Hand-over after the visit to the underwater habitat crew

They train for lunar field work on the seabed and need a tethered underwater seafloor rover: a wheeled machine, driven from a console ashore, that works beside divers. They want 20 a year.

**What it does**
- Drives at 0.3 m/s over sand and rubble. Stones 30 mm high between the wheels must not ground it.
- Works in a current of 0.3 m/s, in seawater up to 25 °C, down to 30 m. All dry spaces to IP68.
- Picks samples off the bed, up to 60 mm across and 0.5 kg. Divers lay another 2 kg on top.
- Shows the pilot a picture from straight down to 45° above level, and lights its own work at night.
- On some dives the same machine has to leave the bottom and swim, samples included. Changing it over ashore may take 15 minutes with hand tools.

**Limits**
- At most 650 mm wide, 800 mm long without tether and grabbing gear, and 500 mm high without the beacon.
- At most 40 kg in air, empty. Two people carry it.

**What it must fit**
- Their tether: 11 mm across, 300 V DC, 930 W at most, two signal pairs. It can snag and pull with 700 N.
- Their davit bridle: two legs of 0.8 m. With a wave the hook sees 700 N.
- Their tracking beacon: 58 mm across, carried upright with open water above it.

**Our side**
We are a small machine shop with its own printers. One fitter builds each rover, and tooling stops at simple moulds and forms that we can make ourselves.

## Design

**Heavy enough to drive, light enough to swim**

The two kinds of dive pull against each other, so I start with weight. Driving at 0.3 m/s into a 0.3 m/s current means 0.6 m/s through the water. Over about 0.24 m² of front, with a drag coefficient of 1, that is ½ × 1025 × 0.24 × 0.6² = 44 N. A neutral rover has no grip at all. I could hold one down with a thruster, but that burns power all day and stirs up the sand. Ballast that comes out is better.

Two stainless bars, 40 × 20 × 336 mm, weigh 4.3 kg together. With them the rover weighs 36.0 kg and displaces 31.6 litres, so it sits (36.0 − 32.4) × 9.81 = 35 N heavy. At a friction of 0.5 the tyres then give 17 N, and two forward thrusters add what the current asks. Without the bars it is neutral to within a few hundred grams, and two foam blocks under the deck are cut to trim the rest. The bars hang on eight bolts, reached between the wheels through wells in the belt guards.

Most of the lift comes from a foam slab of about 12 litres at the very top. With the bars in, the centre of buoyancy should lie about 80 mm over the centre of mass. Taking them out costs some of that, as they hang low, but enough is left to keep the rover upright when it swims.

**Six wheels, two motors**

Four wheels would leave 350 mm between the tyres, in which rubble could ground the belly. A third pair leaves only 100 mm. Tracks would grip better but pack with sand. I take six 150 mm wheels, 250 mm apart, without suspension. The lowest metal or plastic between them, the belt guards, is 35 mm up. It steers by running its sides at different speeds.

A motor in every wheel would mean six rotating seals and six leads. Instead, two 42 mm gear motors lie back to back in one sealed cross tube and drive the middle wheels. Toothed belts, 9 mm wide, take the drive to front and rear. Those four axles run wet in plastic bushes and need no seals. The two belts lie side by side, so the middle and rear wheels stand one 14.5 mm lane further out than the front ones.

With samples aboard the rover weighs about 50 N under water. Even at a friction of 0.8 the tyres can use only 40 N × 0.075 m = 3 N·m, against 7.5 N·m from each motor. The motors turn at 38 rpm, which is 0.30 m/s.

The bearings are sized ashore. With 38.5 kg standing on the middle pair, each wheel carries 189 N, 101 mm outboard of the inner bearing. The two bearings are 23 mm apart, so the outer one sees 189 × 101 / 23 = 0.83 kN, against a static rating of 2.85 kN. The 12 mm axle bears about 80 MPa at its keyseat, which 316 stainless takes even at 2 g. The motor's shaft sits loosely keyed in the axle's socket and passes torque only.

Front and rear axles sit in eccentric carriers with a 2 mm throw. Swinging one moves its axle 1.3 mm each way to tension the belt.

**An open frame that the jets can pass**

A closed hull would block the thrusters. I use two side frames and a deck in 3 mm 5052 sheet, laser-cut and bent, on two milled 6061 rails 18 mm thick. Crossbars and the drive tube tie the sides together.

Each side frame runs up into a lifting lug. The bridle pulls 365 N on each, leaning inwards. At the 60 mm neck that makes 8.3 N·m on 90 mm³, or 92 MPa, about half of yield. The tether's wire stocking pulls on an eye in a 20 × 25 mm stern bar: 700 N × 370 / 4 = 65 N·m, which is 57 MPa at the eye's hole with the pull in line with the eye. The slack loop behind it keeps that pull off the plug.

**Four thrusters**

One vertical, one lateral and two forward units share one housing, shaft and duct. The propeller is 97 mm across in a 100 mm duct. I estimate 35 N at 3,000 rpm for 0.3 to 0.4 N·m, against the motor's 0.42. That margin is a guess, so torque and thrust are to be measured. Blades and ducts are shaped to push both ways. The drive tube lies under the vertical duct and may cost a quarter of its lift. The remaining 26 N still carries 2.5 kg of stone, about 15 N in water. Two lip seals rated for 5 bar, with grease between them, face 3 bar at 30 m.

Divers' hands come close to the propellers, above all at the tray, and behind an open outlet the blades would run only about 11 mm away. So each duct has a finger-proof grille over both mouths. The inlet's is printed in one with the duct; the outlet's sits on three M3 screws and comes off for the propeller. The outlet's slots are under 6 mm wide and at least 13 mm from the blades, the inlet's under 8 mm and over 20 mm from them, where ISO 13857 asks for 10 and 20 mm. The bars are 1.2 mm thin and stand edge-on in the stream. What the grilles take from the 11 N of lift to spare is to be tested.

**Seeing and gripping**

A dome would have to be a bought optic. A clear acrylic tube lying across the bow lets the camera turn inside it, 100° each way, and no shaft passes the wall. Pressure puts about 0.3 × 37.5 / 5 = 2.3 MPa in it. Two 50 W halogen capsules lie crosswise in glass globes above it, so their light leaves forward and down. Some also goes up and is lost.

Three fingers centre a round sample whichever way it lies; two would let it roll out. A bronze M6 screw pulls a rod with about 840 N, or 280 N a finger. The heel's lever is 8.5 mm with the jaws open and 11 mm shut, against 62 mm to the tip, so each tip presses with 38 to 50 N. The screw locks itself, so a dead tether does not drop the sample. The arm's angle is set by hand between dives. A driven shoulder would add a motor and a seal.

**Made twenty a year**

Apart from the camera's tube and the lamps' globes, the pressure housings are turned from 6061 and anodised. Pylons, saddles and the gripper's clamp are milled acetal, which does not corrode. Ducts, grilles, propellers and guards are printed solid in ASA; the propeller's edges are 1.2 mm, two beads wide. Only two pieces need a form or a mould: the tray, vacuum-formed in HDPE with 1° on its skirt and 4.5° in its pockets, and the tyre, pressed in a two-part mould. Motors, bearings, seals, belts, connectors, bulbs and globes are bought.

**Power, leads and service**

The 24 V loads add up to 36.4 A, or 874 W. Through a 94% converter that is 930 W from the tether. The converter sits on an aluminium cold plate that stands on the rear cap of the electronics tube, which the sea cools. I expect about 80 °C at full load in 25 °C water. Cap, plate and wiring draw out aft as one, under the stern bar.

Leads run three a side through clips on the side frames, and four along the keel, so that no free length reaches a duct. Zinc anodes protect the aluminium.

The fitter starts with the drive tube, adds the sides and crossbars, then belts, guards and wheels, then the gripper. The forward thrusters come with the sides. The deck is lowered in with the other two thrusters, camera, lamps and electronics already on it. Stern bar, beacon sleeve, float and tray follow. Guards come off once the wheels are unpinned.

**Against the brief**

- Size: met. 586 mm wide over the tray, about 725 long, 410 high.
- Mass: met, 36.0 kg with ballast and about 31.7 kg without. Two people carry 18 kg each, by the front crossbar and the stern bar.
- Speed: not shown. It is 0.298 m/s at rated motor speed, with no margin for slip on sand. The motors need a faster gear ratio, and have torque to trade for it.
- Rubble: met on firm ground, 35 mm clear. Wheels that sink more than 5 mm into sand use up that margin, so soft ground is to be tested. On uneven ground some wheels will hang free.
- Current: met on paper for the rover alone, 44 N against 17 + 2 × 35 = 87 N. Tether drag and what the grilles take must fit into the other 43 N and are to be tested.
- Samples: 0.5 kg is met. A 60 mm stone goes in, as the tips open to about 73 mm, but they then reach only a few millimetres past its middle, so the hold is to be tested. Picking samples off a flat bed is missed. The open jaws come no lower than about 90 mm over it, so they take only what stands taller or lies on a ledge. That is the price of the fixed shoulder. It must become a driven one, which lowers the tips to the bed and raises them for driving, and the arm needs a free way down, as the front crossbar now lies a few millimetres under it and the gripper's own base plate further down. The motor's size, weight and share of the 930 W have to be worked out.
- 2 kg on top: met, on the tray. Its floor lies on the float, and 20 N on 354 × 234 mm is 0.24 kPa, next to nothing for rigid foam.
- Picture: the range is met, 100° each way, but the front crossbar crosses the view at about 50° below level. That stays open: the bar must move for the arm anyway, and then has to clear the view too. Light at night: to be tested.
- Swimming: expected without the bars, with 26 N of lift, less what the grilles take, against 15 N of samples, but to be tested. With them in, the vertical thruster cannot lift the rover. The 15-minute change is to be tested.
- 30 m, IP68 and the converter's temperature: to be tested.
- Tether power: met at steady thrust, which the controller holds to 919 of the 930 W, but only if the converter keeps its 94%. Below 92.9% it is missed. If it throttled the thrusters only from 45 A, short peaks would draw 45 × 24 / 0.94 = 1,150 W. So each thruster driver is limited to 6.3 A, as 4 × 6.3 + 11.2 for all else = 36.4 A; the propellers reverse more slowly for it. That leaves nothing for the shoulder's motor, so the controller also throttles from 36 A, which is 36 × 24 / 0.94 = 919 W. With all else at full load, that costs the thrusters 0.4 of their 25.2 A. Both limits are set before the first dive; with so little to spare, the peaks are to be tested, and the 36 A lowered to suit the measured efficiency.
- Bridle load: met. Snag load: the stern bar holds it, but a tether that runs straight up pulls the eye 60° off its axis, and its 140 kg rating holds in line only. A swivelling eye, rated for 700 N in every direction, must replace it, and a sideways pull on the frames has to be worked out and tested.
- Signals: met, with RS-485 on one pair and video on the other.
- 300 V beside divers: not shown. The design counts on an insulation monitor ashore and an earth core, which the brief doesn't list in the tether. The buyer must be asked for it, and the cut-off time worked out.
- Beacon: it fits upright in a 58 mm rubber sleeve at the front of the float, with open water above. The sleeve grips it over 31 mm without a band of its own there, so the hold is to be tested.

Fine sand will get into the belt guards. Slots at the foot let it out again, but belt life is to be tested.

The model that follows still has a shoulder set by hand. The driven shoulder, the clear view, the faster gears, the swivelling eye and the buyer's answer on the earth core hold up its release.

design.py (build123d, millimetres) builds the pieces and their assembly, and ends with product, the parts list, where each made piece names the folder of its shop programs. Its other words: bodies: what moves as one, the first standing still; joins: how the copies of a body hold; joints: a tree, each at 0 in the pose drawn; stops: copies that meet at the end of a range; loops: pins that close a linkage; couples: gears, screws, belts and cables; rolls: how it runs on the floor; cables: drawn only; order: each copy with the way it comes from, and how far; show: about six seconds of the product at work; along: threaded on before the wire is fixed; carries: the load of its use; yearly: how many are made in a year; spec: the ratings, loads, sizes and flows of such a product; drives: what moves each axis; tools: tool points with their payload. Part 1 of 5:

FILE: design.py
"""Tethered underwater seafloor rover: six wheels, four thrusters, a tilting camera, two lamps and a three-jaw gripper.

x runs to port, y aft and z up; the origin lies on the floor under the middle axle.
"""
import math
from collections import namedtuple
from functools import cache

from build123d import *


X, Y, Z = Vector(1, 0, 0), Vector(0, 1, 0), Vector(0, 0, 1)
SIDES = (1, -1)  # port, starboard
ON_BASE = (Align.CENTER, Align.CENTER, Align.MIN)

# ---------------------------------------------------------------- shop standards

SHEET, BEND_R = 3, 4
BEND = SHEET + BEND_R  # outside radius of a bend
EDGE = 0.5  # lead-in on turned edges
LEAD_IN = 20  # slope of the ramp that takes an O-ring into its bore
SLIP = 0.08  # taken off a spigot that carries O-rings
END_PLAY = 0.1  # beside a bearing's outer ring
RUN = 0.04  # taken off a shaft that runs in a bush or a seal
PITCH = {2.5: 0.45, 3: 0.5, 4: 0.7, 5: 0.8, 6: 1, 8: 1.25, 10: 1, 12: 1, 16: 1.5}
CLEAR = {2.5: 2.7, 3: 3.4, 4: 4.5, 5: 5.5, 6: 6.6}
CLINCH = (6.4, 8.7, 2)  # M5 clinch nut: shank, body, height
GLAND = {2.62: (2.05, 3.6), 1.5: (1.2, 2)}  # O-ring cord: depth and width of its groove
PORT = 10  # M10 x 1 port of a penetrator, connector or plug
PRY = (16, 3.4, 2.5)  # a notch for a screwdriver in a cap's flange: diameter of the cut, how far in from the rim, depth

Drilling = namedtuple("Drilling", "at along d depth tap thread ream sink", defaults=(0, 0, 0, 0))
Groove = namedtuple("Groove", "z width root")
Circlip = namedtuple("Circlip", "groove t lug back hole gap")
Hose = namedtuple("Hose", "d bore start end")  # rubber that is stretched over a tube


def plain(at, along, d, depth, sink=0):
    return Drilling(Vector(at), Vector(along), d, depth, sink=sink)


def tapped(at, along, size, thread):
    """A thread of that depth, drilled two pitches deeper."""
    return Drilling(Vector(at), Vector(along), round(size - PITCH[size], 2 if size < 3 else 1), thread + 2 * PITCH[size], size, thread)


def reamed(at, along, d, depth):
    return Drilling(Vector(at), Vector(along), round(d - 0.2, 1), depth + 0.5, thread=depth, ream=d)


def polar(r, angle, z=0):
    return Vector(r * math.cos(math.radians(angle)), r * math.sin(math.radians(angle)), z)


def spaced(count, first=0):
    return [first + k * 360 / count for k in range(count)]


def gland(z, bore, cord=2.62):
    """The groove on a spigot or rod for an O-ring that seals in that bore."""
    depth, width = GLAND[cord]
    return Groove(z, width, round(bore - 2 * depth, 2))


def ramp(mouth, bore):
    """The length of the lead-in from a mouth, which an O-ring passes unsqueezed, to the bore in which it seals."""
    return round((mouth - bore) / 2 / math.tan(math.radians(LEAD_IN)), 1)


def pry_notches(d):
    """The middles of the two cuts in the rim of a cap of that diameter."""
    return [polar((d + PRY[0]) / 2 - PRY[1], a) for a in spaced(2, 90)]


def stepped(start, *steps, edge=EDGE, bore=False, sharp=None):
    """A turned contour as (diameter, z) points, with its outer edges broken, except at z = sharp.
    A step (d, z) runs straight to z; a step (d, z, d_end) is a cone; a step of diameter 0 is solid metal in a bore."""
    way, points, z = -1 if bore else 1, [], start
    for k, (d, end, *cone) in enumerate(steps):
        last = cone[0] if cone else d
        lower = k == 0 or way * (d - (steps[k - 1][2:] or steps[k - 1])[0]) > 2 * edge
        upper = end != sharp and (k == len(steps) - 1 or way * (last - steps[k + 1][0]) > 2 * edge)
        points += [(d - way * 2 * edge, z), (d, z + edge)] if lower and d and not cone else [(d, z)]
        points += [(last, end - edge), (last - way * 2 * edge, end)] if upper and d and not cone else [(last, end)]
        z = end
    return [p for k, p in enumerate(points) if k == 0 or p != points[k - 1]]


def half_section(contour):
    """The face between a contour and the axis, to be revolved."""
    points = [p for p in contour if p[0]]
    with BuildSketch(Plane.XZ) as section:
        Polygon((0, points[0][1]), *[(d / 2, z) for d, z in points], (0, points[-1][1]), align=None)
    return section.sketch


def groove_sections(grooves, mouth):
    """Grooves that open towards the diameter mouth, to be revolved."""
    with BuildSketch(Plane.XZ) as sections:
        for groove in grooves:
            with Locations((min(groove.root, mouth) / 2, groove.z)):
                Rectangle(abs(mouth - groove.root) / 2, groove.width, align=Align.MIN)
    return sections.sketch


def drilled(holes):
    """What drills, taps, reamers and countersinks take out."""
    cutters = []
    for hole in holes:
        wide, point = hole.tap or hole.ream or hole.d, hole.d / 2 / math.tan(math.radians(59))
        mouth = [(hole.sink, -1), (hole.sink, 0), (wide, (hole.sink - wide) / 2)] if hole.sink else [(wide, -1)]
        shank = [(wide, hole.thread), (hole.d, hole.thread)] if hole.thread else []
        with BuildPart() as cutter:
            with BuildSketch(Plane.XZ):
                Polygon((0, -1), *[(d / 2, z) for d, z in mouth + shank], (hole.d / 2, hole.depth), (0, hole.depth + point), align=None)
            revolve(axis=Axis.Z)
        cutters.append(Plane(hole.at, z_dir=hole.along).location * cutter.part.solid())
    return cutters


def bent_section(plane, *inside):
    """The section of a bent sheet, from the corners of its inner face."""
    (ax, ay), (bx, by), (cx, cy) = inside[:3]
    turns_left = (bx - ax) * (cy - by) - (by - ay) * (cx - bx) > 0
    with BuildSketch(plane) as section:
        with BuildLine():
            FilletPolyline(*inside, radius=BEND_R)
            offset(amount=SHEET, side=Side.RIGHT if turns_left else Side.LEFT)
        make_face()
    return section.sketch


def tube(outer, inner, height, z=0):
    with BuildPart() as ring:
        with BuildSketch(Plane.XY.offset(z)):
            Circle(outer / 2)
            Circle(inner / 2, mode=Mode.SUBTRACT)
        extrude(amount=height)
    return ring.part


def frame(at, z, x):
    return Plane(origin=at, z_dir=z, x_dir=x).location


def facing(at, z):
    return Plane(origin=at, z_dir=z).location


def up(z):
    return Pos(0, 0, z)


def flipped(z):
    return Pos(0, 0, z) * Rot(180, 0, 0)


def into(hole, grip=0):
    """The place of a screw that passes so much material on its way into that hole."""
    return facing(hole.at - hole.along * grip, -hole.along)


# ---------------------------------------------------------------- sizes: running gear
# Along the axles, z is the distance from the rover's middle plane.

WHEEL_D, TYRE_W, TYRE_SHOULDER, TYRE_CROWN = 150, 45, 8, 1.5
AXLE_HEIGHT = WHEEL_D / 2
WHEEL_PITCH = 250  # from axle to axle, of three
HUB_NECK = (24, 5)  # diameter and length of what passes through the belt guard
RIM_D, RIM_END, RIM_WELL, TYRE_STRETCH = 104, HUB_NECK[1] + TYRE_W, Groove(21.5, 12, 100), 3
RIM_NOTCH, RIM_NOTCHES = 12, [polar(56.5, a) for a in spaced(6, 30)]  # they key the tyre
AXLE_D, AXLE_PIN, AXLE_PIN_L = 12, 4, 35
HUB_L, HUB_BOSS, HUB_PIN_AT = 64, 36, 57
HUB_OUT = stepped(0, HUB_NECK, (RIM_D, RIM_END), (HUB_BOSS, HUB_L))
HUB_BORE = stepped(0, (AXLE_D, HUB_L), bore=True)
HUB_HOLES = [plain(polar(34, a, RIM_END), -Z, 25, TYRE_W + 1) for a in spaced(6)]
HUB_PIN_HOLE = plain((0, HUB_BOSS / 2, HUB_PIN_AT), -Y, AXLE_PIN, HUB_BOSS + 1)

RAIL_IN, RAIL_T, RAIL_END, RAIL_TOP, RAIL_LOW, RAIL_BELLY = 168, 18, 290, 32, -15, -31
LINER_T = 2  # the liner lies on the rail and closes the belt guards from behind
RAIL_OUT = RAIL_IN + RAIL_T
LINER_OUT = RAIL_OUT + LINER_T
RAIL_SCREW_X, RAIL_SCREWS = 175, (-270, -225, -60, 60, 225, 270)
RAIL_TAPS = [tapped((y, RAIL_TOP, RAIL_SCREW_X - RAIL_IN), -Y, 5, 12.5) for y in RAIL_SCREWS]
BUSH_D, BUSH_L, BUSH_FLANGE = 14, 9, 20
RAIL_COUNTERBORE = (9.5, 6.2)
RAIL_SLOT, RAIL_WINDOWS = (195, 8, 46, 30), [(60, -1, 26), (146, 8, 26)]  # x, y and size of what lightens it
# A front or rear axle runs in an eccentric carrier, which is swung by its ear to tension the belt and locked by a screw in the ear's slot.
CARRIER_D, THROW, SWING, EAR_T, EAR_R, LOCK_R = 25, 2, 40, 4, 15.5, 19  # it moves the axle 1.3 each way
CARRIER_L, CARRIER_PLAY = LINER_OUT - RAIL_IN, 0.1
CARRIER_LOCKS = [tapped((s * WHEEL_PITCH, THROW + LOCK_R, 0), Z, 5, 12.5) for s in SIDES]

BELT_PITCH, BELT_W, PULLEY_TEETH, PULLEY_W, PULLEY_FACE, PULLEY_FLANGE = 5, 9, 40, 14.5, 11, 68  # HTD 40-5M-09
PULLEY_R = PULLEY_TEETH * BELT_PITCH / (2 * math.pi)
LANE = (LINER_OUT + 1.1, LINER_OUT + 1.1 + PULLEY_W)  # front belt, rear belt
HUB_AT = LANE[1] + PULLEY_W + 0.1  # middle and rear wheels; the front ones stand one lane further in
KEY, KEYSEAT = 4, 2.5  # DIN 6885

AXLE_AT = RAIL_IN - EAR_T - 1.1  # the head of an idler axle
IDLER_OUT, FRONT_OUT = (stepped(head - 3, (18, head), (AXLE_D - RUN, HUB_AT + HUB_L)) for head in (AXLE_AT, AXLE_AT + PULLEY_W))
IDLER_KEY = (LANE[1] + PULLEY_W / 2, 12)  # middle, length
AXLE_PIN_HOLE = plain((0, AXLE_D / 2, HUB_AT + HUB_PIN_AT), -Y, AXLE_PIN, AXLE_D + 2)
SPACER_OUT, SPACER_BORE = stepped(0, (20, PULLEY_W)), stepped(0, (AXLE_D + 0.1, PULLEY_W), bore=True)

Gearmotor = namedtuple("Gearmotor", "d gear can encoder shaft flat reach boss boss_h circle screw deep")
WHEEL_MOTOR = Gearmotor(42, 50, 60, 10, AXLE_D, 0, 20, 25, 2.5, 32, 4, 8)
SMALL_MOTOR = Gearmotor(22, 24, 30, 6, 4, 3.5, 15, 12, 2, 17, 2.5, 5)
MOTOR_KEY, MOTOR_PLUG, PLUG_DEPTH = (12, 14), (14, 5, 11), 4  # middle and length of the wheel motor's key; the plug in an encoder's cover
MOTOR_COLLAR = (18, 3)  # diameter and length of what holds the wheel motor's shaft in its gearbox
# The drive axle runs in two bearings 23 apart. Its socket is keyed loosely on the motor's shaft, which so passes torque only.
SOCKET_BEARING, WHEEL_BEARING, SEAL_W = (20, 32, 7), (15, 32, 9), 7  # 6804 and 6002
AXLE_SEAL = (WHEEL_BEARING[0], 26)  # its lip passes over the wheel's seat without touching it
MOTOR_FACE, SOCKET_BEARING_AT, BEARING_AT, NOSE_SCREW_AT = 132, 141, 163, 136
SOCKET_BEARING_END, BEARING_END = SOCKET_BEARING_AT + SOCKET_BEARING[2], BEARING_AT + WHEEL_BEARING[2]
DRIVE_D, DRIVE_SEAT, DRIVE_MOUTH, DRIVE_END, NOSE_PILOT, NOSE_CIRCLE = 60, 50, 51.8, 154, 37, 50
NOSE_SEAL_AT, MOUNT_END = LINER_OUT - 2 * SEAL_W - 0.5, SOCKET_BEARING_AT - END_PLAY
NOSE_OUT = stepped(MOTOR_FACE - 2, (DRIVE_SEAT - SLIP, DRIVE_END), (DRIVE_D, RAIL_IN), (NOSE_PILOT - RUN, LINER_OUT))
NOSE_BORE = stepped(MOTOR_FACE - 2, (WHEEL_MOTOR.d + 0.1, MOUNT_END), (WHEEL_BEARING[1], BEARING_END), (24, NOSE_SEAL_AT), (AXLE_SEAL[1], LINER_OUT), bore=True, edge=0.3)
NOSE_GLANDS = [gland(z, DRIVE_SEAT) for z in (142.2, 147.4)]
NOSE_TAPS = [tapped(polar(NOSE_CIRCLE / 2, a, RAIL_IN), -Z, 5, 9.5) for a in spaced(4, 45)]
NOSE_SINKS = [plain(polar(DRIVE_SEAT / 2, a, NOSE_SCREW_AT), polar(-1, a), CLEAR[4], 5, sink=10) for a in spaced(2)]
MOUNT_COUNTERBORE = (7.5, MOTOR_FACE + 4.5)  # diameter, floor
MOUNT_OUT = stepped(MOTOR_FACE, (WHEEL_MOTOR.d, MOUNT_END))
MOUNT_BORE = stepped(MOTOR_FACE, (WHEEL_MOTOR.boss + 0.05, MOTOR_FACE + 3), (22, MOUNT_END - 1), (28, MOUNT_END), bore=True, edge=0.3)
MOUNT_HOLES = [plain(polar(WHEEL_MOTOR.circle / 2, a, MOUNT_END), -Z, CLEAR[4], MOUNT_END - MOTOR_FACE + 1) for a in spaced(4, 45)]
MOUNT_TAPS = [tapped(polar(WHEEL_MOTOR.d / 2, a, NOSE_SCREW_AT), polar(-1, a), 4, 12) for a in spaced(2)]
SOCKET_FROM, SOCKET_END, KEYWAY = MOTOR_FACE + 4, MOTOR_FACE + WHEEL_MOTOR.reach + 1, (KEY + 0.02, AXLE_D / 2 + 1.8)  # keyway: width, reach from the axis
SOCKET_RELIEF = Groove(SOCKET_END, 3.15, 16)  # room for the broach's chips
TRACK_END = LINER_OUT - 0.5
DRIVE_AXLE_OUT = stepped(SOCKET_FROM, (SOCKET_BEARING[0], SOCKET_BEARING_END), (23, BEARING_AT - 1.5), (19, BEARING_AT), (WHEEL_BEARING[0], BEARING_END + 0.5),
                         (WHEEL_BEARING[0] - RUN, TRACK_END), (WHEEL_BEARING[0] - RUN, LANE[0], 13.8), (AXLE_D - RUN, HUB_AT + HUB_L))
DRIVE_AXLE_BORE = stepped(SOCKET_FROM, (WHEEL_MOTOR.shaft + 0.1, SOCKET_END + 4), (0, HUB_AT), bore=True)
DRIVE_KEY = (LANE[1], 25)
DRIVE_AXLE_GROUND = [  # bearing seats and seal track
    (SOCKET_BEARING[0], SOCKET_FROM, SOCKET_BEARING_END), (WHEEL_BEARING[0], BEARING_AT, BEARING_END + 0.5), (WHEEL_BEARING[0] - RUN, BEARING_END + 0.5, TRACK_END + 0.6),
]
DRIVE_SEAT_END = DRIVE_END - ramp(DRIVE_MOUTH, DRIVE_SEAT)
DRIVE_TUBE_OUT = stepped(-DRIVE_END, (DRIVE_D, DRIVE_END))
DRIVE_TUBE_BORE = stepped(-DRIVE_END, (DRIVE_MOUTH, -DRIVE_SEAT_END, DRIVE_SEAT), (DRIVE_SEAT, 4 - MOTOR_FACE), (48, MOTOR_FACE - 4),
                          (DRIVE_SEAT, DRIVE_SEAT_END), (DRIVE_SEAT, DRIVE_END, DRIVE_MOUTH), bore=True, edge=1)
DRIVE_SPOT = (18, DRIVE_D / 2 - 1.5)  # spot face of the cable port: diameter, distance from the axis
DRIVE_PORT = tapped((0, DRIVE_SPOT[1], 0), -Y, PORT, 9)

BALLAST, BALLAST_AT, BALLAST_UP, BALLAST_SCREWS = (40, 20), 110, 10, (-11, 11)
BALLAST_TAPS = [tapped((x, 0, s * RAIL_IN), -s * Z, 5, 9.5) for s in SIDES for x in BALLAST_SCREWS]
NOSE_BOLTS, BALLAST_BOLTS = [(t.at.X, t.at.Y) for t in NOSE_TAPS], [(s * BALLAST_AT + x, BALLAST_UP) for s in SIDES for x in BALLAST_SCREWS]

# Each belt runs in a guard of its own, with a well through which the ballast bolts come out. Water and fine sand leave inboard, by slots at the liner's foot.
GUARD_R, GUARD_WALL, GUARD_SEAM, GUARD_DEPTHS = 40, 2, 0.3, (19, 33.6)  # front and rear; each clears its pulleys by 1.4 or more
GUARD_FACES = [LINER_OUT + depth for depth in GUARD_DEPTHS]
GUARD_SCREWS, GUARD_BOSS, GUARD_WELL, GUARD_EYE = (84, 165), 14, (36, 32, 4), HUB_NECK[0] + 5
GUARD_TAPS = [tapped((s * x, 0, RAIL_T), -Z, 5, 10.5) for s in SIDES for x in GUARD_SCREWS]
LINER_PLAY, LINER_BOLT_HOLE = 0.4, 10
LINER_DRAIN, LINER_DRAINS = (24, 3), [(s * x, -35.5) for s in SIDES for x in (30, 100, 170, 240)]

# ---------------------------------------------------------------- sizes: frame, float, tray

FRAME_X, FRAME_BOW, FRAME_STERN = 188, -232, 305
FRAME_LOW, DECK_TOP = AXLE_HEIGHT + RAIL_TOP, 327
FRAME_IN, DECK_LOW = FRAME_X - SHEET, DECK_TOP - SHEET
FLANGE_W, TOE_Y, TOE_TOP, TOE_TAB = 38, -325, 151, (36, 22)
SIDE_WINDOW, JET_WINDOW = (78, 212, 140, 80), 120  # y, z, length and height; the diameter of the window for the lateral thruster's jet
BAR = 15
FRONT_BAR, REAR_BAR = (TOE_Y + BEND + BAR / 2, TOE_TOP - BAR / 2), (294, FRAME_LOW + BEND + BAR / 2)  # y, z; the rear one lies under the jets
BARS = (FRONT_BAR, REAR_BAR)
BAR_TAPS = [tapped((0, 0, s * FRAME_IN), -s * Z, 5, 14.5) for s in SIDES]
# The rover is lifted by a two-leg bridle, from a lug on each side frame abreast of its centre of mass. A lug rises in a pocket of the float and leans out of it.
LIFT_Y, LIFT_KNEE, LIFT_LEAN, LIFT_ARM, LIFT_HOLE = 24, 346, 22, 28, 14
LIFT_ROOT, LIFT_W, LIFT_RIM = 90, 60, 14  # its width at the deck and at the knee; the metal round the hole's middle
LIFT_WAY = Z.rotate(Axis.Y, LIFT_LEAN)
LIFT_EYE = Vector(FRAME_X - SHEET / 2, LIFT_Y, LIFT_KNEE) + LIFT_WAY * (LIFT_ARM + LIFT_HOLE / 2)  # where the bridle bears
LIFT_POCKET = (104, 24, 47)  # length, width and height
STRIP = (12, 3)
ANODE_AT, ANODE, BUTTON_ANODE, BOND_AT = (90, 142), (40, 9), (12, 7), (48, 140)
Clip = namedtuple("Clip", "bore reach")
LEAD_CLIP, BUNDLE_CLIP, CLIP_T, CLIP_W, CLIP_LEGS = Clip(13, 14.5), Clip(15, 15.5), 1.4, 12, 3  # for three leads and for four
LEAD_CLIPS = [(y, 268.5) for y in (-180, -30, 145, 245, 340)]  # y and z of their screws on both side frames
CAMERA_CLIPS = [(y, 199) for y, z in LEAD_CLIPS[:2]]  # on the port frame only
BUNDLE_SCREW_X = 9  # of the clips under the saddles and on the rear crossbar
BUNDLE_TAP = tapped((0, BAR / 2, BUNDLE_SCREW_X), -Y, 5, 10.5)
SIDE_DRILLED = (
    [plain((FRAME_X, *bar), -X, CLEAR[5], SHEET + 1) for bar in BARS]
    + [plain((RAIL_SCREW_X, y, FRAME_LOW), Z, CLEAR[5], SHEET + 1) for y in RAIL_SCREWS]
)
DECK_FLANGE, DECK_SCREW_Z, DECK_SCREWS = 28, 309, (-200, -90, LIFT_Y, 150, 280)
DECK_PERFORATION = (5, 19, 7, -222)  # hole, pitch, count, y
DECK_SPARE = (2 * DECK_PERFORATION[1], DECK_PERFORATION[3])  # a screw for accessories stands in this hole
DECK_WINDOWS = [(x, y, 70, length) for x in (-125, 125) for y, length in ((-95, 110), (250, 70))] + [(0, 176, 110, 72), (0, 266, 110, 50)]
TRIM, TRIM_AT = (80, 70, 220), (122, 62)  # width, depth and length of a foam block under the deck; x and y of its middle

# The tether pulls through a wire stocking on an eye bolt. The eye's bar stands on horns of the side frames, over the plugs and the way out of the electronics.
TETHER_Y, TETHER_D = 380, 11
EYE = (8, 13, 20, 20, 36)  # DIN 580 M8: thread, its length, collar, inside and outside of the ring
EYE_AT, EYE_TILT, STERN_BAR, STERN_SCREWS = Vector(0, TETHER_Y, 346), 30, (20, 25), (-6.5, 6.5)
EYE_UP = Y.rotate(Axis.X, EYE_TILT)
STERN = frame(EYE_AT - EYE_UP * (EYE[4] + STERN_BAR[0]) / 2, X, EYE_UP)
STERN_TAPS = [tapped((0, y, s * FRAME_IN), -s * Z, 5, 14.5) for s in SIDES for y in STERN_SCREWS]
EYE_TAP = tapped((STERN_BAR[0] / 2, 0, 0), -X, EYE[0], STERN_BAR[0] + 2.5)
HORN_END, HORN_LOW = 382, (230, 270)  # the lower edge's height at its root and at its end
HORN_TOP, HORN_RISE = 353, (316, 338)  # the upper edge's height, and where it rises behind the float
SHACKLE = (4, 7, 12)  # cord, radius and straight length of the soft shackle
SHACKLE_AT = EYE_AT + Z * ((EYE[3] - SHACKLE[0] + SHACKLE[2]) / 2 + SHACKLE[1])
STOCKING_AT, STOCKING_R, STOCKING_ARC, STOCKING_WALL, STOCKING_WIRE = Vector(12, TETHER_Y, 425), 160, 45, 1, 2
MESH_ROWS, MESH = 20, (7, 11)  # width and length of a diamond

FLOAT_W, FLOAT_BOW, FLOAT_L, FLOAT_T, FLOAT_CORNER, FLOAT_EDGE = 380, -288, 600, 59, 28, 10
FLOAT_GAP = 4  # over the deck's screw heads
FLOAT_LOW = DECK_TOP + FLOAT_GAP
FLOAT_TOP = FLOAT_LOW + FLOAT_T
SLOT_W, SLEEVE_Y, WELL_Y, WELL_D = 76, -152, -22, 120
FLOAT_POSTS = [(s * 129, y) for y in (-208, 189) for s in SIDES]
POST_D, POST_FOOT, POST_HOLE, POST_L = 10, 22, 11, FLOAT_GAP + FLOAT_T
POST_OUT = stepped(0, (POST_FOOT, FLOAT_GAP), (POST_D, POST_L - 0.2))
POST_TAPS = [tapped((0, 0, 0), Z, 5, 15), tapped((0, 0, POST_OUT[-1][1]), -Z, 5, 16.5)]

SLEEVE_BORE, SLEEVE_FOOT, SLEEVE_BAND_AT = 58, 67, 13
SLEEVE_OUT = [(SLEEVE_FOOT + 3, 0), (SLEEVE_FOOT + 3, 4), (SLEEVE_FOOT, 5), (SLEEVE_FOOT, 21), (73, 27), (73, 58), (69, 64), (69, 77), (72, 79), (72, 82), (70, 83)]
SOCKET_H, SOCKET_FLOOR, SOCKET_SCREWS = 52, 8, (-12, 12)
SOCKET_OUT = stepped(0, (SLEEVE_BORE + 1.5, SOCKET_H), edge=1)
SOCKET_BORE = stepped(0, (0, SOCKET_FLOOR), (48, SOCKET_H), bore=True)
SOCKET_HOLES = [plain((x, 0, 0), Z, CLEAR[5], SOCKET_FLOOR + 1) for x in (*SOCKET_SCREWS, 0)]  # the middle one drains it
BAND_T, BAND_W = 0.7, 12.5

TRAY_Y, TRAY_WALL, TRAY_RIM = 181, 2.8, 12  # the rim's height is also the depth of its skirt
TRAY_DECK = (194, 134)  # half width and half length of the level part
TRAY_WING = (281, 124, 292)  # x and y of a wing's corners, x of its crown
TRAY_SLOPE, TRAY_DRAFT, TRAY_ROUND = 32, 1, 5
TRAY_HEM = 3  # radius over which the sheet turns out of the skirt, where it is trimmed
TRAY_RECESS = (354, 234, 35)  # floor's width and length, slope of its wall
POCKET_PLAN = (222, 103, 255, 96, 265)  # at its floor: inner x and y, outer x and y, crown
POCKET_FLOOR, POCKET_DRAFT, POCKET_ROUND = -193, 4.5, 12
TRAY_HOLES = [plain((x, y - TRAY_Y, TRAY_WALL), -Z, 6.5, 5) for x, y in FLOAT_POSTS[2:]]
TRAY_DRAINS = [plain((s * 241, y, POCKET_FLOOR - TRAY_WALL), Z, 6, 5) for s in SIDES for y in (-60, 60)]

# ---------------------------------------------------------------- sizes: thrusters
# z runs from the housing's open end towards the propeller.

POD_D, POD_SEAT, POD_MOUTH, POD_PILOT, POD_SHOULDER, POD_NOSE, POD_L = 58, 52, 53.6, 6.5, 56, 32, 75  # the screws pass through the mouth, outside the sealing bore
STATOR, STATOR_AT, ROTOR = (50, 35, 14), 22, (33.8, 26)  # frameless motor 50 x 14
STATOR_END = STATOR_AT + STATOR[2]
POD_BEARING, POD_BEARING_AT, POD_SEAL = (8, 22, 7), 44, (8, 22)  # 608; two lip seals, with grease between them
POD_BEARING_END, POD_SEAL_AT = POD_BEARING_AT + 2 * POD_BEARING[2], POD_L - 2 * SEAL_W - 0.5
POD_OUT = stepped(0, (POD_D, POD_SHOULDER - 6), (POD_D, POD_SHOULDER, 50), (POD_NOSE, POD_L))
POD_BORE = stepped(0, (POD_MOUTH, POD_PILOT), (POD_MOUTH, POD_PILOT + ramp(POD_MOUTH, POD_SEAT), POD_SEAT), (POD_SEAT, 16), (STATOR[0] + 0.05, STATOR_END), (47, 41),
                   (POD_BEARING[1], POD_BEARING_END), (17, POD_SEAL_AT), (POD_SEAL[1], POD_L), bore=True)
POD_GROOVE = Groove(POD_BEARING_AT - 1.1, 1.1, 23)  # DIN 472
POD_SCREW_AT, DUCT_CIRCLE = 4.2, 40
POD_HOLES = [plain(polar(POD_D / 2, a, POD_SCREW_AT), polar(-1, a), CLEAR[3], 5) for a in spaced(3, 60)]
POD_TAPS = [tapped(polar(DUCT_CIRCLE / 2, a, POD_SHOULDER), -Z, 3, 7) for a in spaced(3, 60)]
POD_CAP_WALL, POD_SPIGOT = 12, 15
POD_CAP_OUT = stepped(-POD_CAP_WALL, (42, -4, POD_D), (POD_D, 0), (POD_MOUTH - SLIP, POD_PILOT), (POD_SEAT - SLIP, POD_SPIGOT))
POD_CAP_BORE = stepped(-POD_CAP_WALL, (0, 0), (32, POD_SPIGOT), bore=True)
POD_CAP_GLANDS = [gland(9.4, POD_SEAT)]
POD_CAP_TAPS = [tapped(polar(POD_MOUTH / 2, a, POD_SCREW_AT), polar(-1, a), 3, 6.6) for a in spaced(3, 60)]
POD_CAP_PORT, POD_TEST_PORT = (tapped(polar(9.5, a, -POD_CAP_WALL), Z, PORT, POD_CAP_WALL + 2) for a in spaced(2))
POD_ANODE = tapped(polar(13, 90, -POD_CAP_WALL), Z, 3, 6)
PROP_AT, PROP_HUB, PROP_D, PROP_PITCH, PROP_PIN = POD_L + 3, (22, 20), 97, 52, (3, 16)
# The blades have a lens section, as they thrust both ways. At 3000 rpm in seawater the propeller gives about 35 N for 0.3 to 0.4 N m.
BLADE = [(6, 19, 5), (16, 22, 4.2), (26, 24, 3.3), (36, 26, 2.6), (44, 25, 2.1), (50, 20, 1.7)]  # radius, chord, thickness
BLADE_EDGE = 1.2  # two printed beads
PROP_END, PROP_PIN_AT = PROP_AT + PROP_HUB[1], PROP_AT + 2
POD_SHAFT_OUT = stepped(STATOR_AT - 1, (ROTOR[1] - RUN, STATOR_END), (28, STATOR_END + 2), (11.5, POD_BEARING_AT), (POD_BEARING[0], POD_BEARING_END + 0.5), (POD_BEARING[0] - RUN, PROP_END - 1), (6, PROP_END + 10), edge=0.3)
POD_SHAFT_GROOVES = [Groove(POD_BEARING_END, 0.9, 7.6), Groove(PROP_END - 1, 2, 4.6)]  # DIN 471; the thread's relief
POD_SHAFT_GROUND = [(POD_BEARING[0], POD_BEARING_AT, POD_BEARING_END + 0.5), (POD_BEARING[0] - RUN, POD_BEARING_END + 0.5, POD_L + 2)]  # bearing seat, seal track
POD_SHAFT_HOLE = plain((POD_BEARING[0] / 2, 0, PROP_PIN_AT), -X, PROP_PIN[0], POD_BEARING[0] + 2)
DUCT_D, DUCT_BORE, DUCT_L, DUCT_HUB, STRUT = 116, 100, 50, (48, 6), (5, 10)
# Grilles keep fingers off the propeller: one is part of the duct's inlet, the other is screwed on its outlet. Their bars stand edge-on in the stream.
GRILLE_BAR, GRILLE_RINGS, GRILLE_SPOKES, GRILLE_DISC = (1.2, 5), (46.5, 39.5, 32.5, 25.5), 12, (38, 2)  # bar: width and depth; the disc covers the shaft's end
GRILLE_RIM, GRILLE_PAD, GRILLE_SCREW_R = (114, 106, 6), (50.3, 5.4, 10), 53.3  # pad: distance from the axis, thickness, width
GRILLE_TAPS = [tapped(polar(GRILLE_SCREW_R, a, DUCT_L), -Z, 3, 11) for a in spaced(3, 60)]
GRILLE_HOLES = [plain(polar(GRILLE_SCREW_R, a, GRILLE_RIM[2]), -Z, CLEAR[3], GRILLE_RIM[2] + 1) for a in spaced(3, 60)]

# A band clamp draws each thruster into the hollow of a slim pylon, which stands edge-on in the stream.
PYLON_T, PYLON_L, PYLON_AT, PYLON_SCREWS = 16, 40, 22, (-11, 11)
PYLON_SLOT = (19, 6)  # the band passes through it
POD_REACH, LATERAL_REACH = 62, 96  # from a thruster's axis to its pylon's foot
POD_FORWARD, POD_LATERAL, DUCT_TOP = (175, 188), (16, -112), 357
THRUSTERS = {
    "vertical": frame((0, WELL_Y, DUCT_TOP - POD_SHOULDER - DUCT_L), Z, Y),
    "lateral": frame((*POD_LATERAL, DECK_LOW - LATERAL_REACH), X, Z),
    "port": frame((FRAME_IN - POD_REACH, *POD_FORWARD), Y, X),
    "starboard": frame((POD_REACH - FRAME_IN, *POD_FORWARD), Y, -X),
}
REACHES = [LATERAL_REACH if name == "lateral" else POD_REACH for name in THRUSTERS]
BRACKET_Y, BRACKET_W, BRACKET_FOOT, BRACKET_SCREWS = WELL_Y + POD_REACH, 56, 36, [(s * 16, 63) for s in SIDES]
BRACKET_Z = THRUSTERS["vertical"].position.Z + PYLON_AT

# ---------------------------------------------------------------- sizes: electronics housing
# z runs aft from the tube's front end, x up.

HULL_D, HULL_SEAT, HULL_L, HULL_Y, HULL_SPIGOT, HULL_WALL = 130, 121, 210, 86, 22, 12
HULL_MOUTH, HULL_PILOT, HULL_SCREW_AT = 122.8, 7.5, 4.6  # the screws pass through the mouth, outside the sealing bore
HULL_SCREWS = [s * a for s in SIDES for a in (45, 125)]  # uneven, so that a cap goes in one way only
HULL_SEAT_FROM = HULL_PILOT + ramp(HULL_MOUTH, HULL_SEAT)
SADDLE_T, SADDLE_R, SADDLE_REACH, SADDLE_FOOT, SADDLE_SCREWS, SADDLES_AT = 20, HULL_D / 2 + 9, 77, 80, (-30, 30), (30, 130)
SADDLE_END, SADDLE_LUGS, SADDLE_SLIT, PINCH_R = 100, 30, 7, 82  # how far its lugs reach, their width together, the slit between them, and where the screw crosses it
SADDLE_PINCH = [plain((-PINCH_R, SADDLE_LUGS / 2, SADDLE_T / 2), -Y, CLEAR[5], SADDLE_LUGS / 2 - 1), tapped((-PINCH_R, -SADDLE_LUGS / 2, SADDLE_T / 2), Y, 5, SADDLE_LUGS / 2 - 1.5)]
SADDLE_TAPS = [tapped((SADDLE_REACH, y, SADDLE_T / 2), -X, 5, 14.5) for y in SADDLE_SCREWS]
SADDLE_CLIP_TAP = tapped((-SADDLE_END, BUNDLE_SCREW_X, SADDLE_T / 2), X, 5, 10.5)
HULL_Z = DECK_LOW - SADDLE_REACH
HULL = frame((0, HULL_Y, HULL_Z), Y, Z)
HULL_OUT = stepped(0, (HULL_D, SADDLES_AT[0] + SADDLE_T), (HULL_D + 2.5, SADDLES_AT[1]), (HULL_D, HULL_L), edge=0.3)  # the saddles stand against its shoulders
HULL_BORE = stepped(0, (HULL_MOUTH, HULL_PILOT), (HULL_MOUTH, HULL_SEAT_FROM, HULL_SEAT), (HULL_SEAT, HULL_SPIGOT + 2), (120, HULL_L - HULL_SPIGOT - 2),
                    (HULL_SEAT, HULL_L - HULL_SEAT_FROM), (HULL_SEAT, HULL_L - HULL_PILOT, HULL_MOUTH), (HULL_MOUTH, HULL_L), bore=True)
HULL_HOLES = [plain(polar(HULL_D / 2, a, z), polar(-1, a), CLEAR[4], 6) for z in (HULL_SCREW_AT, HULL_L - HULL_SCREW_AT) for a in HULL_SCREWS]
HULL_CAP_OUT = stepped(-HULL_WALL, (HULL_D, 0), (HULL_MOUTH - SLIP, HULL_PILOT), (HULL_SEAT - SLIP, HULL_SPIGOT))
HULL_HOLLOW = 98
HULL_CAP_BORE = stepped(-HULL_WALL, (0, 0), (HULL_HOLLOW, HULL_SPIGOT), bore=True)
HULL_CAP_GLANDS = [gland(z, HULL_SEAT) for z in (10.8, 16.4)]
HULL_CAP_TAPS = [tapped(polar(HULL_MOUTH / 2, a, HULL_SCREW_AT), polar(-1, a), 4, 7.2) for a in HULL_SCREWS]
PORT_R, TETHER_PORT, WHEEL_PORT, WHEEL_PLUG = 39, 16, 12, 6  # the wheel motors' plug is the seventh, counted from 0
HULL_PORTS = [tapped(polar(PORT_R, a, -HULL_WALL), Z, WHEEL_PORT if k == WHEEL_PLUG else PORT, HULL_WALL + 2) for k, a in enumerate(spaced(11))]
HULL_TETHER_PORT = tapped((0, 0, -HULL_WALL), Z, TETHER_PORT, HULL_WALL + 3)
HULL_VENT = tapped((-PORT_R, 0, -HULL_WALL), Z, PORT, HULL_WALL + 2)
EARTH_TAP, BOND_TAPS = tapped((-23, -10, 0), -Z, 4, 7.2), [tapped((0, s * 40, -HULL_WALL), Z, 4, 7.2) for s in SIDES]
# The rack is a cold plate. It stands with two broad feet, in thermal paste, on the bare floor of the connector cap, which the sea cools,
# and is drawn out aft with all its wiring; two prongs steady it in the vent cap. From the converter to the water it has 0.8 K/W.
RACK_LOW, RACK_TOP, RACK_W, RACK_FROM, RACK_END = -8, 4, 96, 38, 184
RACK_PRONG, RACK_PRONG_TIP, RACK_NECK = 10, 10, 200
RACK_FOOT, RACK_FOOT_T, RACK_FOOT_TOP = (9, 30), 7, 19  # a foot's inner and outer edge, its thickness, and how high it reaches
RACK_SEATS = [tapped((12, s * sum(RACK_FOOT) / 2, 0), -Z, 4, 6.5) for s in SIDES]
RACK_HOLES = [plain(seat.at + Z * HULL_L, -Z, CLEAR[4], RACK_FOOT_T + 1) for seat in RACK_SEATS]
FUSE, FUSE_HOLDER, FUSE_AT = (5, 20), (10, 28, 10), Vector(RACK_LOW, 16, 174)
FUSE_TAP = tapped(FUSE_AT, X, 3, 8)
LEAK_PROBE, LEAK_AT = (8, 20, 3), Vector(-54.5, 0, HULL_L - HULL_SPIGOT)
CONVERTER, CONVERTER_AT = (13, 61, 117), 104  # full brick
CONVERTER_FROM, CONVERTER_END = CONVERTER_AT - CONVERTER[2] / 2, CONVERTER_AT + CONVERTER[2] / 2
RACK_TAPS = [tapped((RACK_LOW, y, CONVERTER_AT + z), X, 3, 8) for y in (-25.4, 25.4) for z in (-53.3, 53.3)]
DRIVER = (8, 17, 36)
DRIVERS_AT = [(s * (RACK_W - DRIVER[1]) / 2, z) for s in SIDES for z in (80, 135)]
BOARD, BOARD_AT, BOARD_T, STANDOFF, PILLAR_STUD = (160, 96), 104, 1.6, 6, 6
BOARD_HOLES = [(x, y) for x in (-75, 75) for y in (-43, 43)]
STANDOFF_TAPS = [tapped((RACK_TOP, -y, BOARD_AT + x), -X, 3, PILLAR_STUD + 1) for x, y in BOARD_HOLES]
BOARD_PLUGS = {  # x, y of each socket on the board
    "supply": (-73, 0), "thruster 1": (-73, -32), "thruster 2": (-73, -16), "thruster 3": (-73, 32), "thruster 4": (-73, 16),
    "port wheel": (-26, -40), "starboard wheel": (-2, -40), "tilt": (22, -40), "gripper": (46, -40),
    "port lamp": (72, -27), "starboard lamp": (72, -14), "tether": (72, 4), "depth": (72, 22),
    "drivers": (-30, 41), "port encoder": (-10, 41), "starboard encoder": (7, 41), "gripper encoder": (24, 41), "camera": (45, 41), "leak": (63, 41),
}
RACK_WAY = BOARD_AT - BOARD[0] / 2 - 8  # where wires go round the board's front edge
BOARD_PLACE = HULL * frame((RACK_TOP + STANDOFF, 0, BOARD_AT), X, Z)

# ---------------------------------------------------------------- sizes: camera and lamps
# z runs to port; the camera looks along -x.

CAMERA_Y, CAMERA_Z, CAMERA_D, CAMERA_SEAT, CAMERA_MOUTH, CAMERA_HALF = -243, 220, 75, 65, 66.8, 78
CAMERA = frame((0, CAMERA_Y, CAMERA_Z), X, Y)
CAMERA_FLANGE, CAMERA_SPIGOT, CAMERA_WALL, CAMERA_BAND_AT = 18, 16, 10, 87
CAMERA_FACE, CAMERA_SEAT_END = CAMERA_HALF - CAMERA_SPIGOT, CAMERA_HALF - ramp(CAMERA_MOUTH, CAMERA_SEAT)
CAMERA_OUT = stepped(-CAMERA_HALF, (CAMERA_D, CAMERA_HALF))
CAMERA_BORE = stepped(-CAMERA_HALF, (CAMERA_MOUTH, -CAMERA_SEAT_END, CAMERA_SEAT), (CAMERA_SEAT, -CAMERA_FACE + 1), (64, CAMERA_FACE - 1),
                      (CAMERA_SEAT, CAMERA_SEAT_END), (CAMERA_SEAT, CAMERA_HALF, CAMERA_MOUTH), bore=True, edge=1)
CAMERA_CAP_OUT = stepped(-CAMERA_FLANGE, (CAMERA_D, 0), (CAMERA_SEAT - SLIP, CAMERA_SPIGOT))
CAMERA_CAP_BORE = stepped(-CAMERA_FLANGE, (0, CAMERA_WALL - CAMERA_FLANGE), (44, CAMERA_SPIGOT), bore=True)
CAMERA_CAP_GLANDS = [gland(z, CAMERA_SEAT) for z in (4, 10)]
PLATE_D, PLATE_SCREWS = 62, [polar(26.5, a) for a in spaced(3)]
CAMERA_CAP_TAPS = [tapped(p + Z * CAMERA_SPIGOT, -Z, 3, 7) for p in PLATE_SCREWS]
CAMERA_PORTS = [tapped(polar(13, a, -CAMERA_FLANGE), Z, PORT, CAMERA_WALL + 2) for a in spaced(2, 135)]
CAMERA_ANODE, COMPASS = tapped(polar(26, 0, -CAMERA_FLANGE), Z, 3, 6), (20, 12, 3)
SHADE = Hose(78.5, CAMERA_D - 1.5, 8, 73.5)
# All that is wired stands on the port cap, and slides out of the tube with it: the tilt plate on three posts, and the potentiometer's plate on two tie rods from that.
TILT, TILT_POST, STOP_R, STOP_PIN, POT_BUSH = 100, 40, 16, (3, 14), 7
TILT_FACE, POT_AT = CAMERA_FACE - TILT_POST, -59
TILT_HOLES = [plain(polar(SMALL_MOTOR.circle / 2, a, SHEET), -Z, CLEAR[2.5], SHEET + 1) for a in spaced(4, 45)]
TIE_D, TIE_L, TIE_RODS = 6, TILT_FACE - POT_AT - 2 * SHEET, [polar(26.5, s * 32) for s in SIDES]
TIE_TAPS = [tapped((0, 0, 0), Z, 3, 7), tapped((0, 0, TIE_L), -Z, 3, 7)]
RIBBON_ANGLE = -48  # where the cores of potentiometer and compass run beside a tie rod
POT_WAYS, TILT_WAYS = [(8, polar(17, RIBBON_ANGLE))], [(9, polar(24.5, 180)), (9, polar(PLATE_D / 2, RIBBON_ANGLE))]
COMPASS_AT = Vector(-4, -17, POT_AT + SHEET)
CARRIAGE_X, CARRIAGE_W, CARRIAGE_Z, CARRIAGE_BAY = (-8, 20), 20, (-43, 15), (-39, -3, 10)  # bay: from, to, floor
CARRIAGE_NECK = (1, 8, 8)  # from, to, floor: the camera's cores lie round it in a loose spiral, which takes up the tilt
LENS_AT, NECK_AT = sum(CARRIAGE_BAY[:2]) / 2, sum(CARRIAGE_NECK[:2]) / 2
CARRIAGE_BORES = [
    reamed((0, 0, CARRIAGE_Z[1]), -Z, SMALL_MOTOR.shaft + 0.02, 10),
    plain((STOP_R, 0, CARRIAGE_Z[1]), -Z, STOP_PIN[0], 8),
]
CARRIAGE_TAP = tapped((0, CARRIAGE_W / 2, CARRIAGE_Z[1] - 4.5), -Y, 3, 9)
# The carriage turns the potentiometer by a pin in a radial slot, so that the two need not be in line.
CRANK_AT, CRANK_T, CRANK_HUB, CRANK_R, CRANK_PIN, CRANK_SLOT = -51, 6, 15, 16, (3, 12), (3.1, 5)  # slot: width and depth
CRANK_HOLES = [reamed((0, 0, 0), Z, 6.02, CRANK_T + 1), plain((CRANK_R, 0, 0), Z, CRANK_PIN[0], CRANK_T + 1)]
CRANK_TAP = tapped((0, CRANK_HUB / 2, CRANK_T / 2), -Y, 3, 6)
CARRIAGE_HOLES = [plain((CARRIAGE_X[1], 0, LENS_AT + z), -X, CLEAR[3], 11) for z in (-10, 10)]
HANGER_Y, HANGER_W, HANGER_BAR, HANGER_FOOT, HANGER_SCREWS = CAMERA_Y + CAMERA_D / 2, 26, 14, 46, (-186, -170)
HANGER_ROOT, HANGER_TAPER = 48, (CAMERA_Z + 25, DECK_LOW - 20)  # its width at the deck, and the heights between which it widens

LAMP_X, LAMP_Y, LAMP_Z, LAMP_TILT = 86, -252, 288, 40
LAMP_UP = Vector(0, -math.sin(math.radians(LAMP_TILT)), math.cos(math.radians(LAMP_TILT)))
LAMPS = [frame((s * LAMP_X, LAMP_Y, LAMP_Z), s * X, LAMP_UP) for s in SIDES]
LAMP_TAIL, LAMP_D, LAMP_SEAT, LAMP_END, LAMP_BOLT_AT, LAMP_TAB = -44, 46, 26, 38, 11, 28
# The globe seals on its O-ring. It stands on a PTFE ring, and the collar keeps it there without squeezing it.
GLOBE_D, GLOBE_BORE, GLOBE_MOUTH, GLOBE_RIM, GLOBE_SEAT, GLOBE_PLAY, GLOBE_TIP = 42, 35, 37, 4, 2, 0.3, 91
GLOBE_AT = LAMP_SEAT + GLOBE_SEAT
LAMP_OUT = stepped(LAMP_TAIL, (19, -35, 26), (32, -10), (36, 0), (LAMP_D, LAMP_SEAT), (GLOBE_BORE - 0.3, LAMP_END))
LAMP_GLANDS = [gland(31.5, GLOBE_BORE)]
LAMP_PORT = tapped((0, 0, LAMP_TAIL), Z, PORT, 14)
LAMP_WAY = plain((0, 0, LAMP_END), -Z, 12, LAMP_END - LAMP_TAIL - 12)  # room for the slack of the bulb's wires
HOLDER_TAPS = [tapped(polar(11.5, a, LAMP_END), -Z, 3, 6.5) for a in spaced(2, 90)]
LAMP_TAP = tapped((LAMP_D / 2, 0, LAMP_BOLT_AT), -X, 6, 12)
COLLAR_D, COLLAR_L, COLLAR_FLAT = 54, 35, 25.5
COLLAR_OUT = stepped(0, (COLLAR_D, COLLAR_L), edge=1)
COLLAR_BORE = stepped(0, (LAMP_D + 0.2, GLOBE_AT + GLOBE_RIM + GLOBE_PLAY), (GLOBE_D + 0.6, COLLAR_L), bore=True, edge=0.3)
COLLAR_HOLE = plain((COLLAR_FLAT, 0, LAMP_BOLT_AT), -X, CLEAR[6], 6)

# ---------------------------------------------------------------- sizes: gripper
# z runs along the arm from its band clamp.

ARM_AT, ARM_YAW, ARM_DROP, ARM_ROLL, ARM_LIFT = Vector(-130, -219, 222), 16.5, 25, 55, 12
ARM = Pos(ARM_AT) * Rot(0, 0, ARM_YAW) * Rot(90 + ARM_DROP, 0, 0)
HAND = ARM * Rot(0, 0, ARM_ROLL)
CAN_D, CAN_FROM, CAN_END, BARREL_D, BARREL_END = 30, -66, 52, 28, 128
GRIP_FACE, GRIP_WEB, GRIP_BEARING, GRIP_BEARING_AT = 30, 46, (8, 24, 8), 92  # 628
HEAD_FROM = GRIP_BEARING_AT + GRIP_BEARING[2]
# Can and head are pushed on without turning. Their screws pass through mouths that lie outside the sealing bores.
CAN_SEAT, CAN_MOUTH, CAN_PILOT, CAN_SCREW_AT, CAN_WALL = 24, 25.4, 40.4, 43, 12
HEAD_SEAT, HEAD_MOUTH, HEAD_PILOT, HEAD_SCREW_AT, BARREL_WAY = 24.5, 25.6, 119, 122, 22  # the bearing passes the sealing bore without touching it
CAN_OUT = stepped(CAN_FROM, (CAN_D, CAN_END))
CAN_BORE = stepped(CAN_FROM, (0, CAN_FROM + CAN_WALL), (22.5, GRIP_FACE - 1), (CAN_SEAT, CAN_PILOT - ramp(CAN_MOUTH, CAN_SEAT)), (CAN_SEAT, CAN_PILOT, CAN_MOUTH), (CAN_MOUTH, CAN_END), bore=True)
CAN_PORT = tapped((0, 0, CAN_FROM), Z, PORT, CAN_WALL + 2)
CAN_HOLES = [plain(polar(CAN_D / 2, a, CAN_SCREW_AT), polar(-1, a), CLEAR[3], 4) for a in spaced(4)]
CAN_ANODE = tapped(polar(CAN_D / 2, 90 - ARM_ROLL, CAN_FROM + CAN_WALL / 2), polar(-1, 90 - ARM_ROLL), 3, 6)
BARREL_OUT = stepped(GRIP_FACE, (CAN_SEAT - SLIP, CAN_PILOT), (CAN_MOUTH - SLIP, CAN_END), (BARREL_D, BARREL_END))

BARREL_BORE = stepped(GRIP_FACE, (SMALL_MOTOR.boss + 0.1, GRIP_WEB), (BARREL_WAY, GRIP_BEARING_AT), (GRIP_BEARING[1], HEAD_FROM - 1), (GRIP_BEARING[1], HEAD_FROM, HEAD_SEAT),
                      (HEAD_SEAT, HEAD_PILOT - ramp(HEAD_MOUTH, HEAD_SEAT)), (HEAD_SEAT, HEAD_PILOT, HEAD_MOUTH), (HEAD_MOUTH, BARREL_END), bore=True, edge=0.3, sharp=GRIP_WEB)
BARREL_GLANDS = [gland(34, CAN_SEAT, 1.5)]
BARREL_HOLES = [plain(polar(SMALL_MOTOR.circle / 2, a, GRIP_FACE), Z, CLEAR[2.5], GRIP_WEB - GRIP_FACE + 1) for a in spaced(4, 45)]
BARREL_TAPS = [tapped(polar(CAN_MOUTH / 2, a, CAN_SCREW_AT), polar(-1, a), 3, 3.6) for a in spaced(4)]
BARREL_CROSS = [plain(polar(BARREL_D / 2, a, HEAD_SCREW_AT), polar(-1, a), CLEAR[3], 4) for a in spaced(3)]
ROD_D, ROD_MOUTH, ROD_FROM, SPOOL_D, SPOOL_CORE, SPOOL_FLANGE, SPOOL_SLOT_R = 10, 11, 110, 22, 10, 4, 2.1  # the core carries the flanges between the slots
PIVOT_R, PIVOT_AT, HEEL, JAW_PIN, FINGER_T, JAW_SLOT = 17.5, 162, (-10.5, 4), 3, 5, 5.2
FINGER_SHUT, FINGER_OPEN, HEEL_PIN_L, PIVOT_PIN_L = 13, 20, 12, 14
HEEL_ARM, HEEL_ANGLE = math.hypot(*HEEL), math.atan2(HEEL[1], -HEEL[0])
ROD_TRAVEL = [HEEL_ARM * math.sin(HEEL_ANGLE + math.radians(a)) - HEEL[1] for a in (-FINGER_SHUT, FINGER_OPEN)]
ROD_CIRCLIP = Circlip(9.6, 1, 3.3, 1.8, 1.5, 2.6)  # DIN 471; it meets the head's shoulder when the jaws are open
ROD_GROOVE = Groove(ROD_FROM + 2, 1.1, ROD_CIRCLIP.groove)
ROD_STOP = ROD_GROOVE.z + ROD_CIRCLIP.t + round(ROD_TRAVEL[1], 2)
HEAD_D, HEAD_NECK, HEAD_FLOOR, HEAD_END, HEAD_ARM, HEAD_CORE = 45, 138, 155, 167, 13, 29
HEAD_OUT = stepped(HEAD_FROM + END_PLAY, (HEAD_SEAT - SLIP, HEAD_PILOT), (HEAD_MOUTH - SLIP, BARREL_END), (BARREL_D, HEAD_NECK), (BARREL_D, HEAD_NECK + 10, HEAD_D), (HEAD_D, HEAD_END))
HEAD_BORE = stepped(HEAD_FROM + END_PLAY, (18.5, ROD_STOP), (ROD_D, HEAD_FLOOR - ramp(ROD_MOUTH, ROD_D)), (ROD_D, HEAD_FLOOR, ROD_MOUTH), (SPOOL_D + 1, HEAD_END), bore=True)
HEAD_GLANDS = [gland(112, HEAD_SEAT, 1.5)]
HEAD_TAPS = [tapped(polar(HEAD_MOUTH / 2, a, HEAD_SCREW_AT), polar(-1, a), 3, 4.6) for a in spaced(3)]
HEAD_PIVOTS = [plain(polar(PIVOT_R, a, PIVOT_AT) + polar(HEAD_ARM / 2, a + 90), polar(-1, a + 90), JAW_PIN + 0.1, HEAD_ARM + 1) for a in spaced(3)]
SPOOL_GROOVE = Groove(PIVOT_AT + HEEL[1] - JAW_PIN / 2 - 0.05, JAW_PIN + 0.1, SPOOL_CORE)
SPOOL_FROM, SPOOL_END = SPOOL_GROOVE.z - SPOOL_FLANGE, SPOOL_GROOVE.z + SPOOL_GROOVE.width + SPOOL_FLANGE
ROD_OUT = stepped(ROD_FROM, (ROD_D - 0.06, SPOOL_FROM), (SPOOL_D, SPOOL_END))
ROD_GLANDS, ROD_TAP = [gland(z, ROD_D, 1.5) for z in (137, 143)], tapped((0, 0, ROD_FROM), Z, 6, 15)
# The motor turns the screw by a dog, whose tang floats in a slot of the screw's end. So the screw's bearing alone locates it, and takes all its thrust.
DOG_D, DOG_FROM, DOG_SHOULDER, DOG_END, DOG_TANG, DOG_FLOAT = 11.5, GRIP_FACE + 3, 49, 56, 4, 1
DOG_OUT = stepped(DOG_FROM, (DOG_D, DOG_END), edge=0.3)
DOG_SOCKET = reamed((0, 0, DOG_FROM), Z, SMALL_MOTOR.shaft + 0.02, GRIP_FACE + SMALL_MOTOR.reach - DOG_FROM)
DOG_TAP = tapped((0, DOG_D / 2, GRIP_FACE + 10), -Y, 3, 5)
SCREW_HUB, SCREW_FROM, SCREW_END, SCREW_SLOT = 12, DOG_SHOULDER + DOG_FLOAT, 120, (DOG_TANG + 0.1, DOG_END - DOG_SHOULDER)  # slot: width and depth
SCREW_OUT = stepped(SCREW_FROM, (SCREW_HUB, GRIP_BEARING_AT), (GRIP_BEARING[0], HEAD_FROM - 0.5), (6, SCREW_END), edge=0.3)
SCREW_RELIEF = Groove(HEAD_FROM - 0.5, 2, 4.6)
# A finger's corners as (outward, forward, radius) from its pivot: back, hooked tip, hollow pad, two notches, heel.
FINGER = [(4.5, -4.5, 4), (7.5, 62, 3), (-2, 62, 0.8), (0, 56, 6), (-1.8, 51, 0.8), (2.5, 45, 2.6), (-2, 39, 6), (-6.5, 34, 0.6), (-1, 31, 4), (0, 21, 5), (-7, 14, 2.6),
          (-13.4, 6, 3), (-13.4, 0.5, 2.5), (-3, -4.5, 4)]
BOOT = Hose(33, CAN_D - 1, -8, 34)
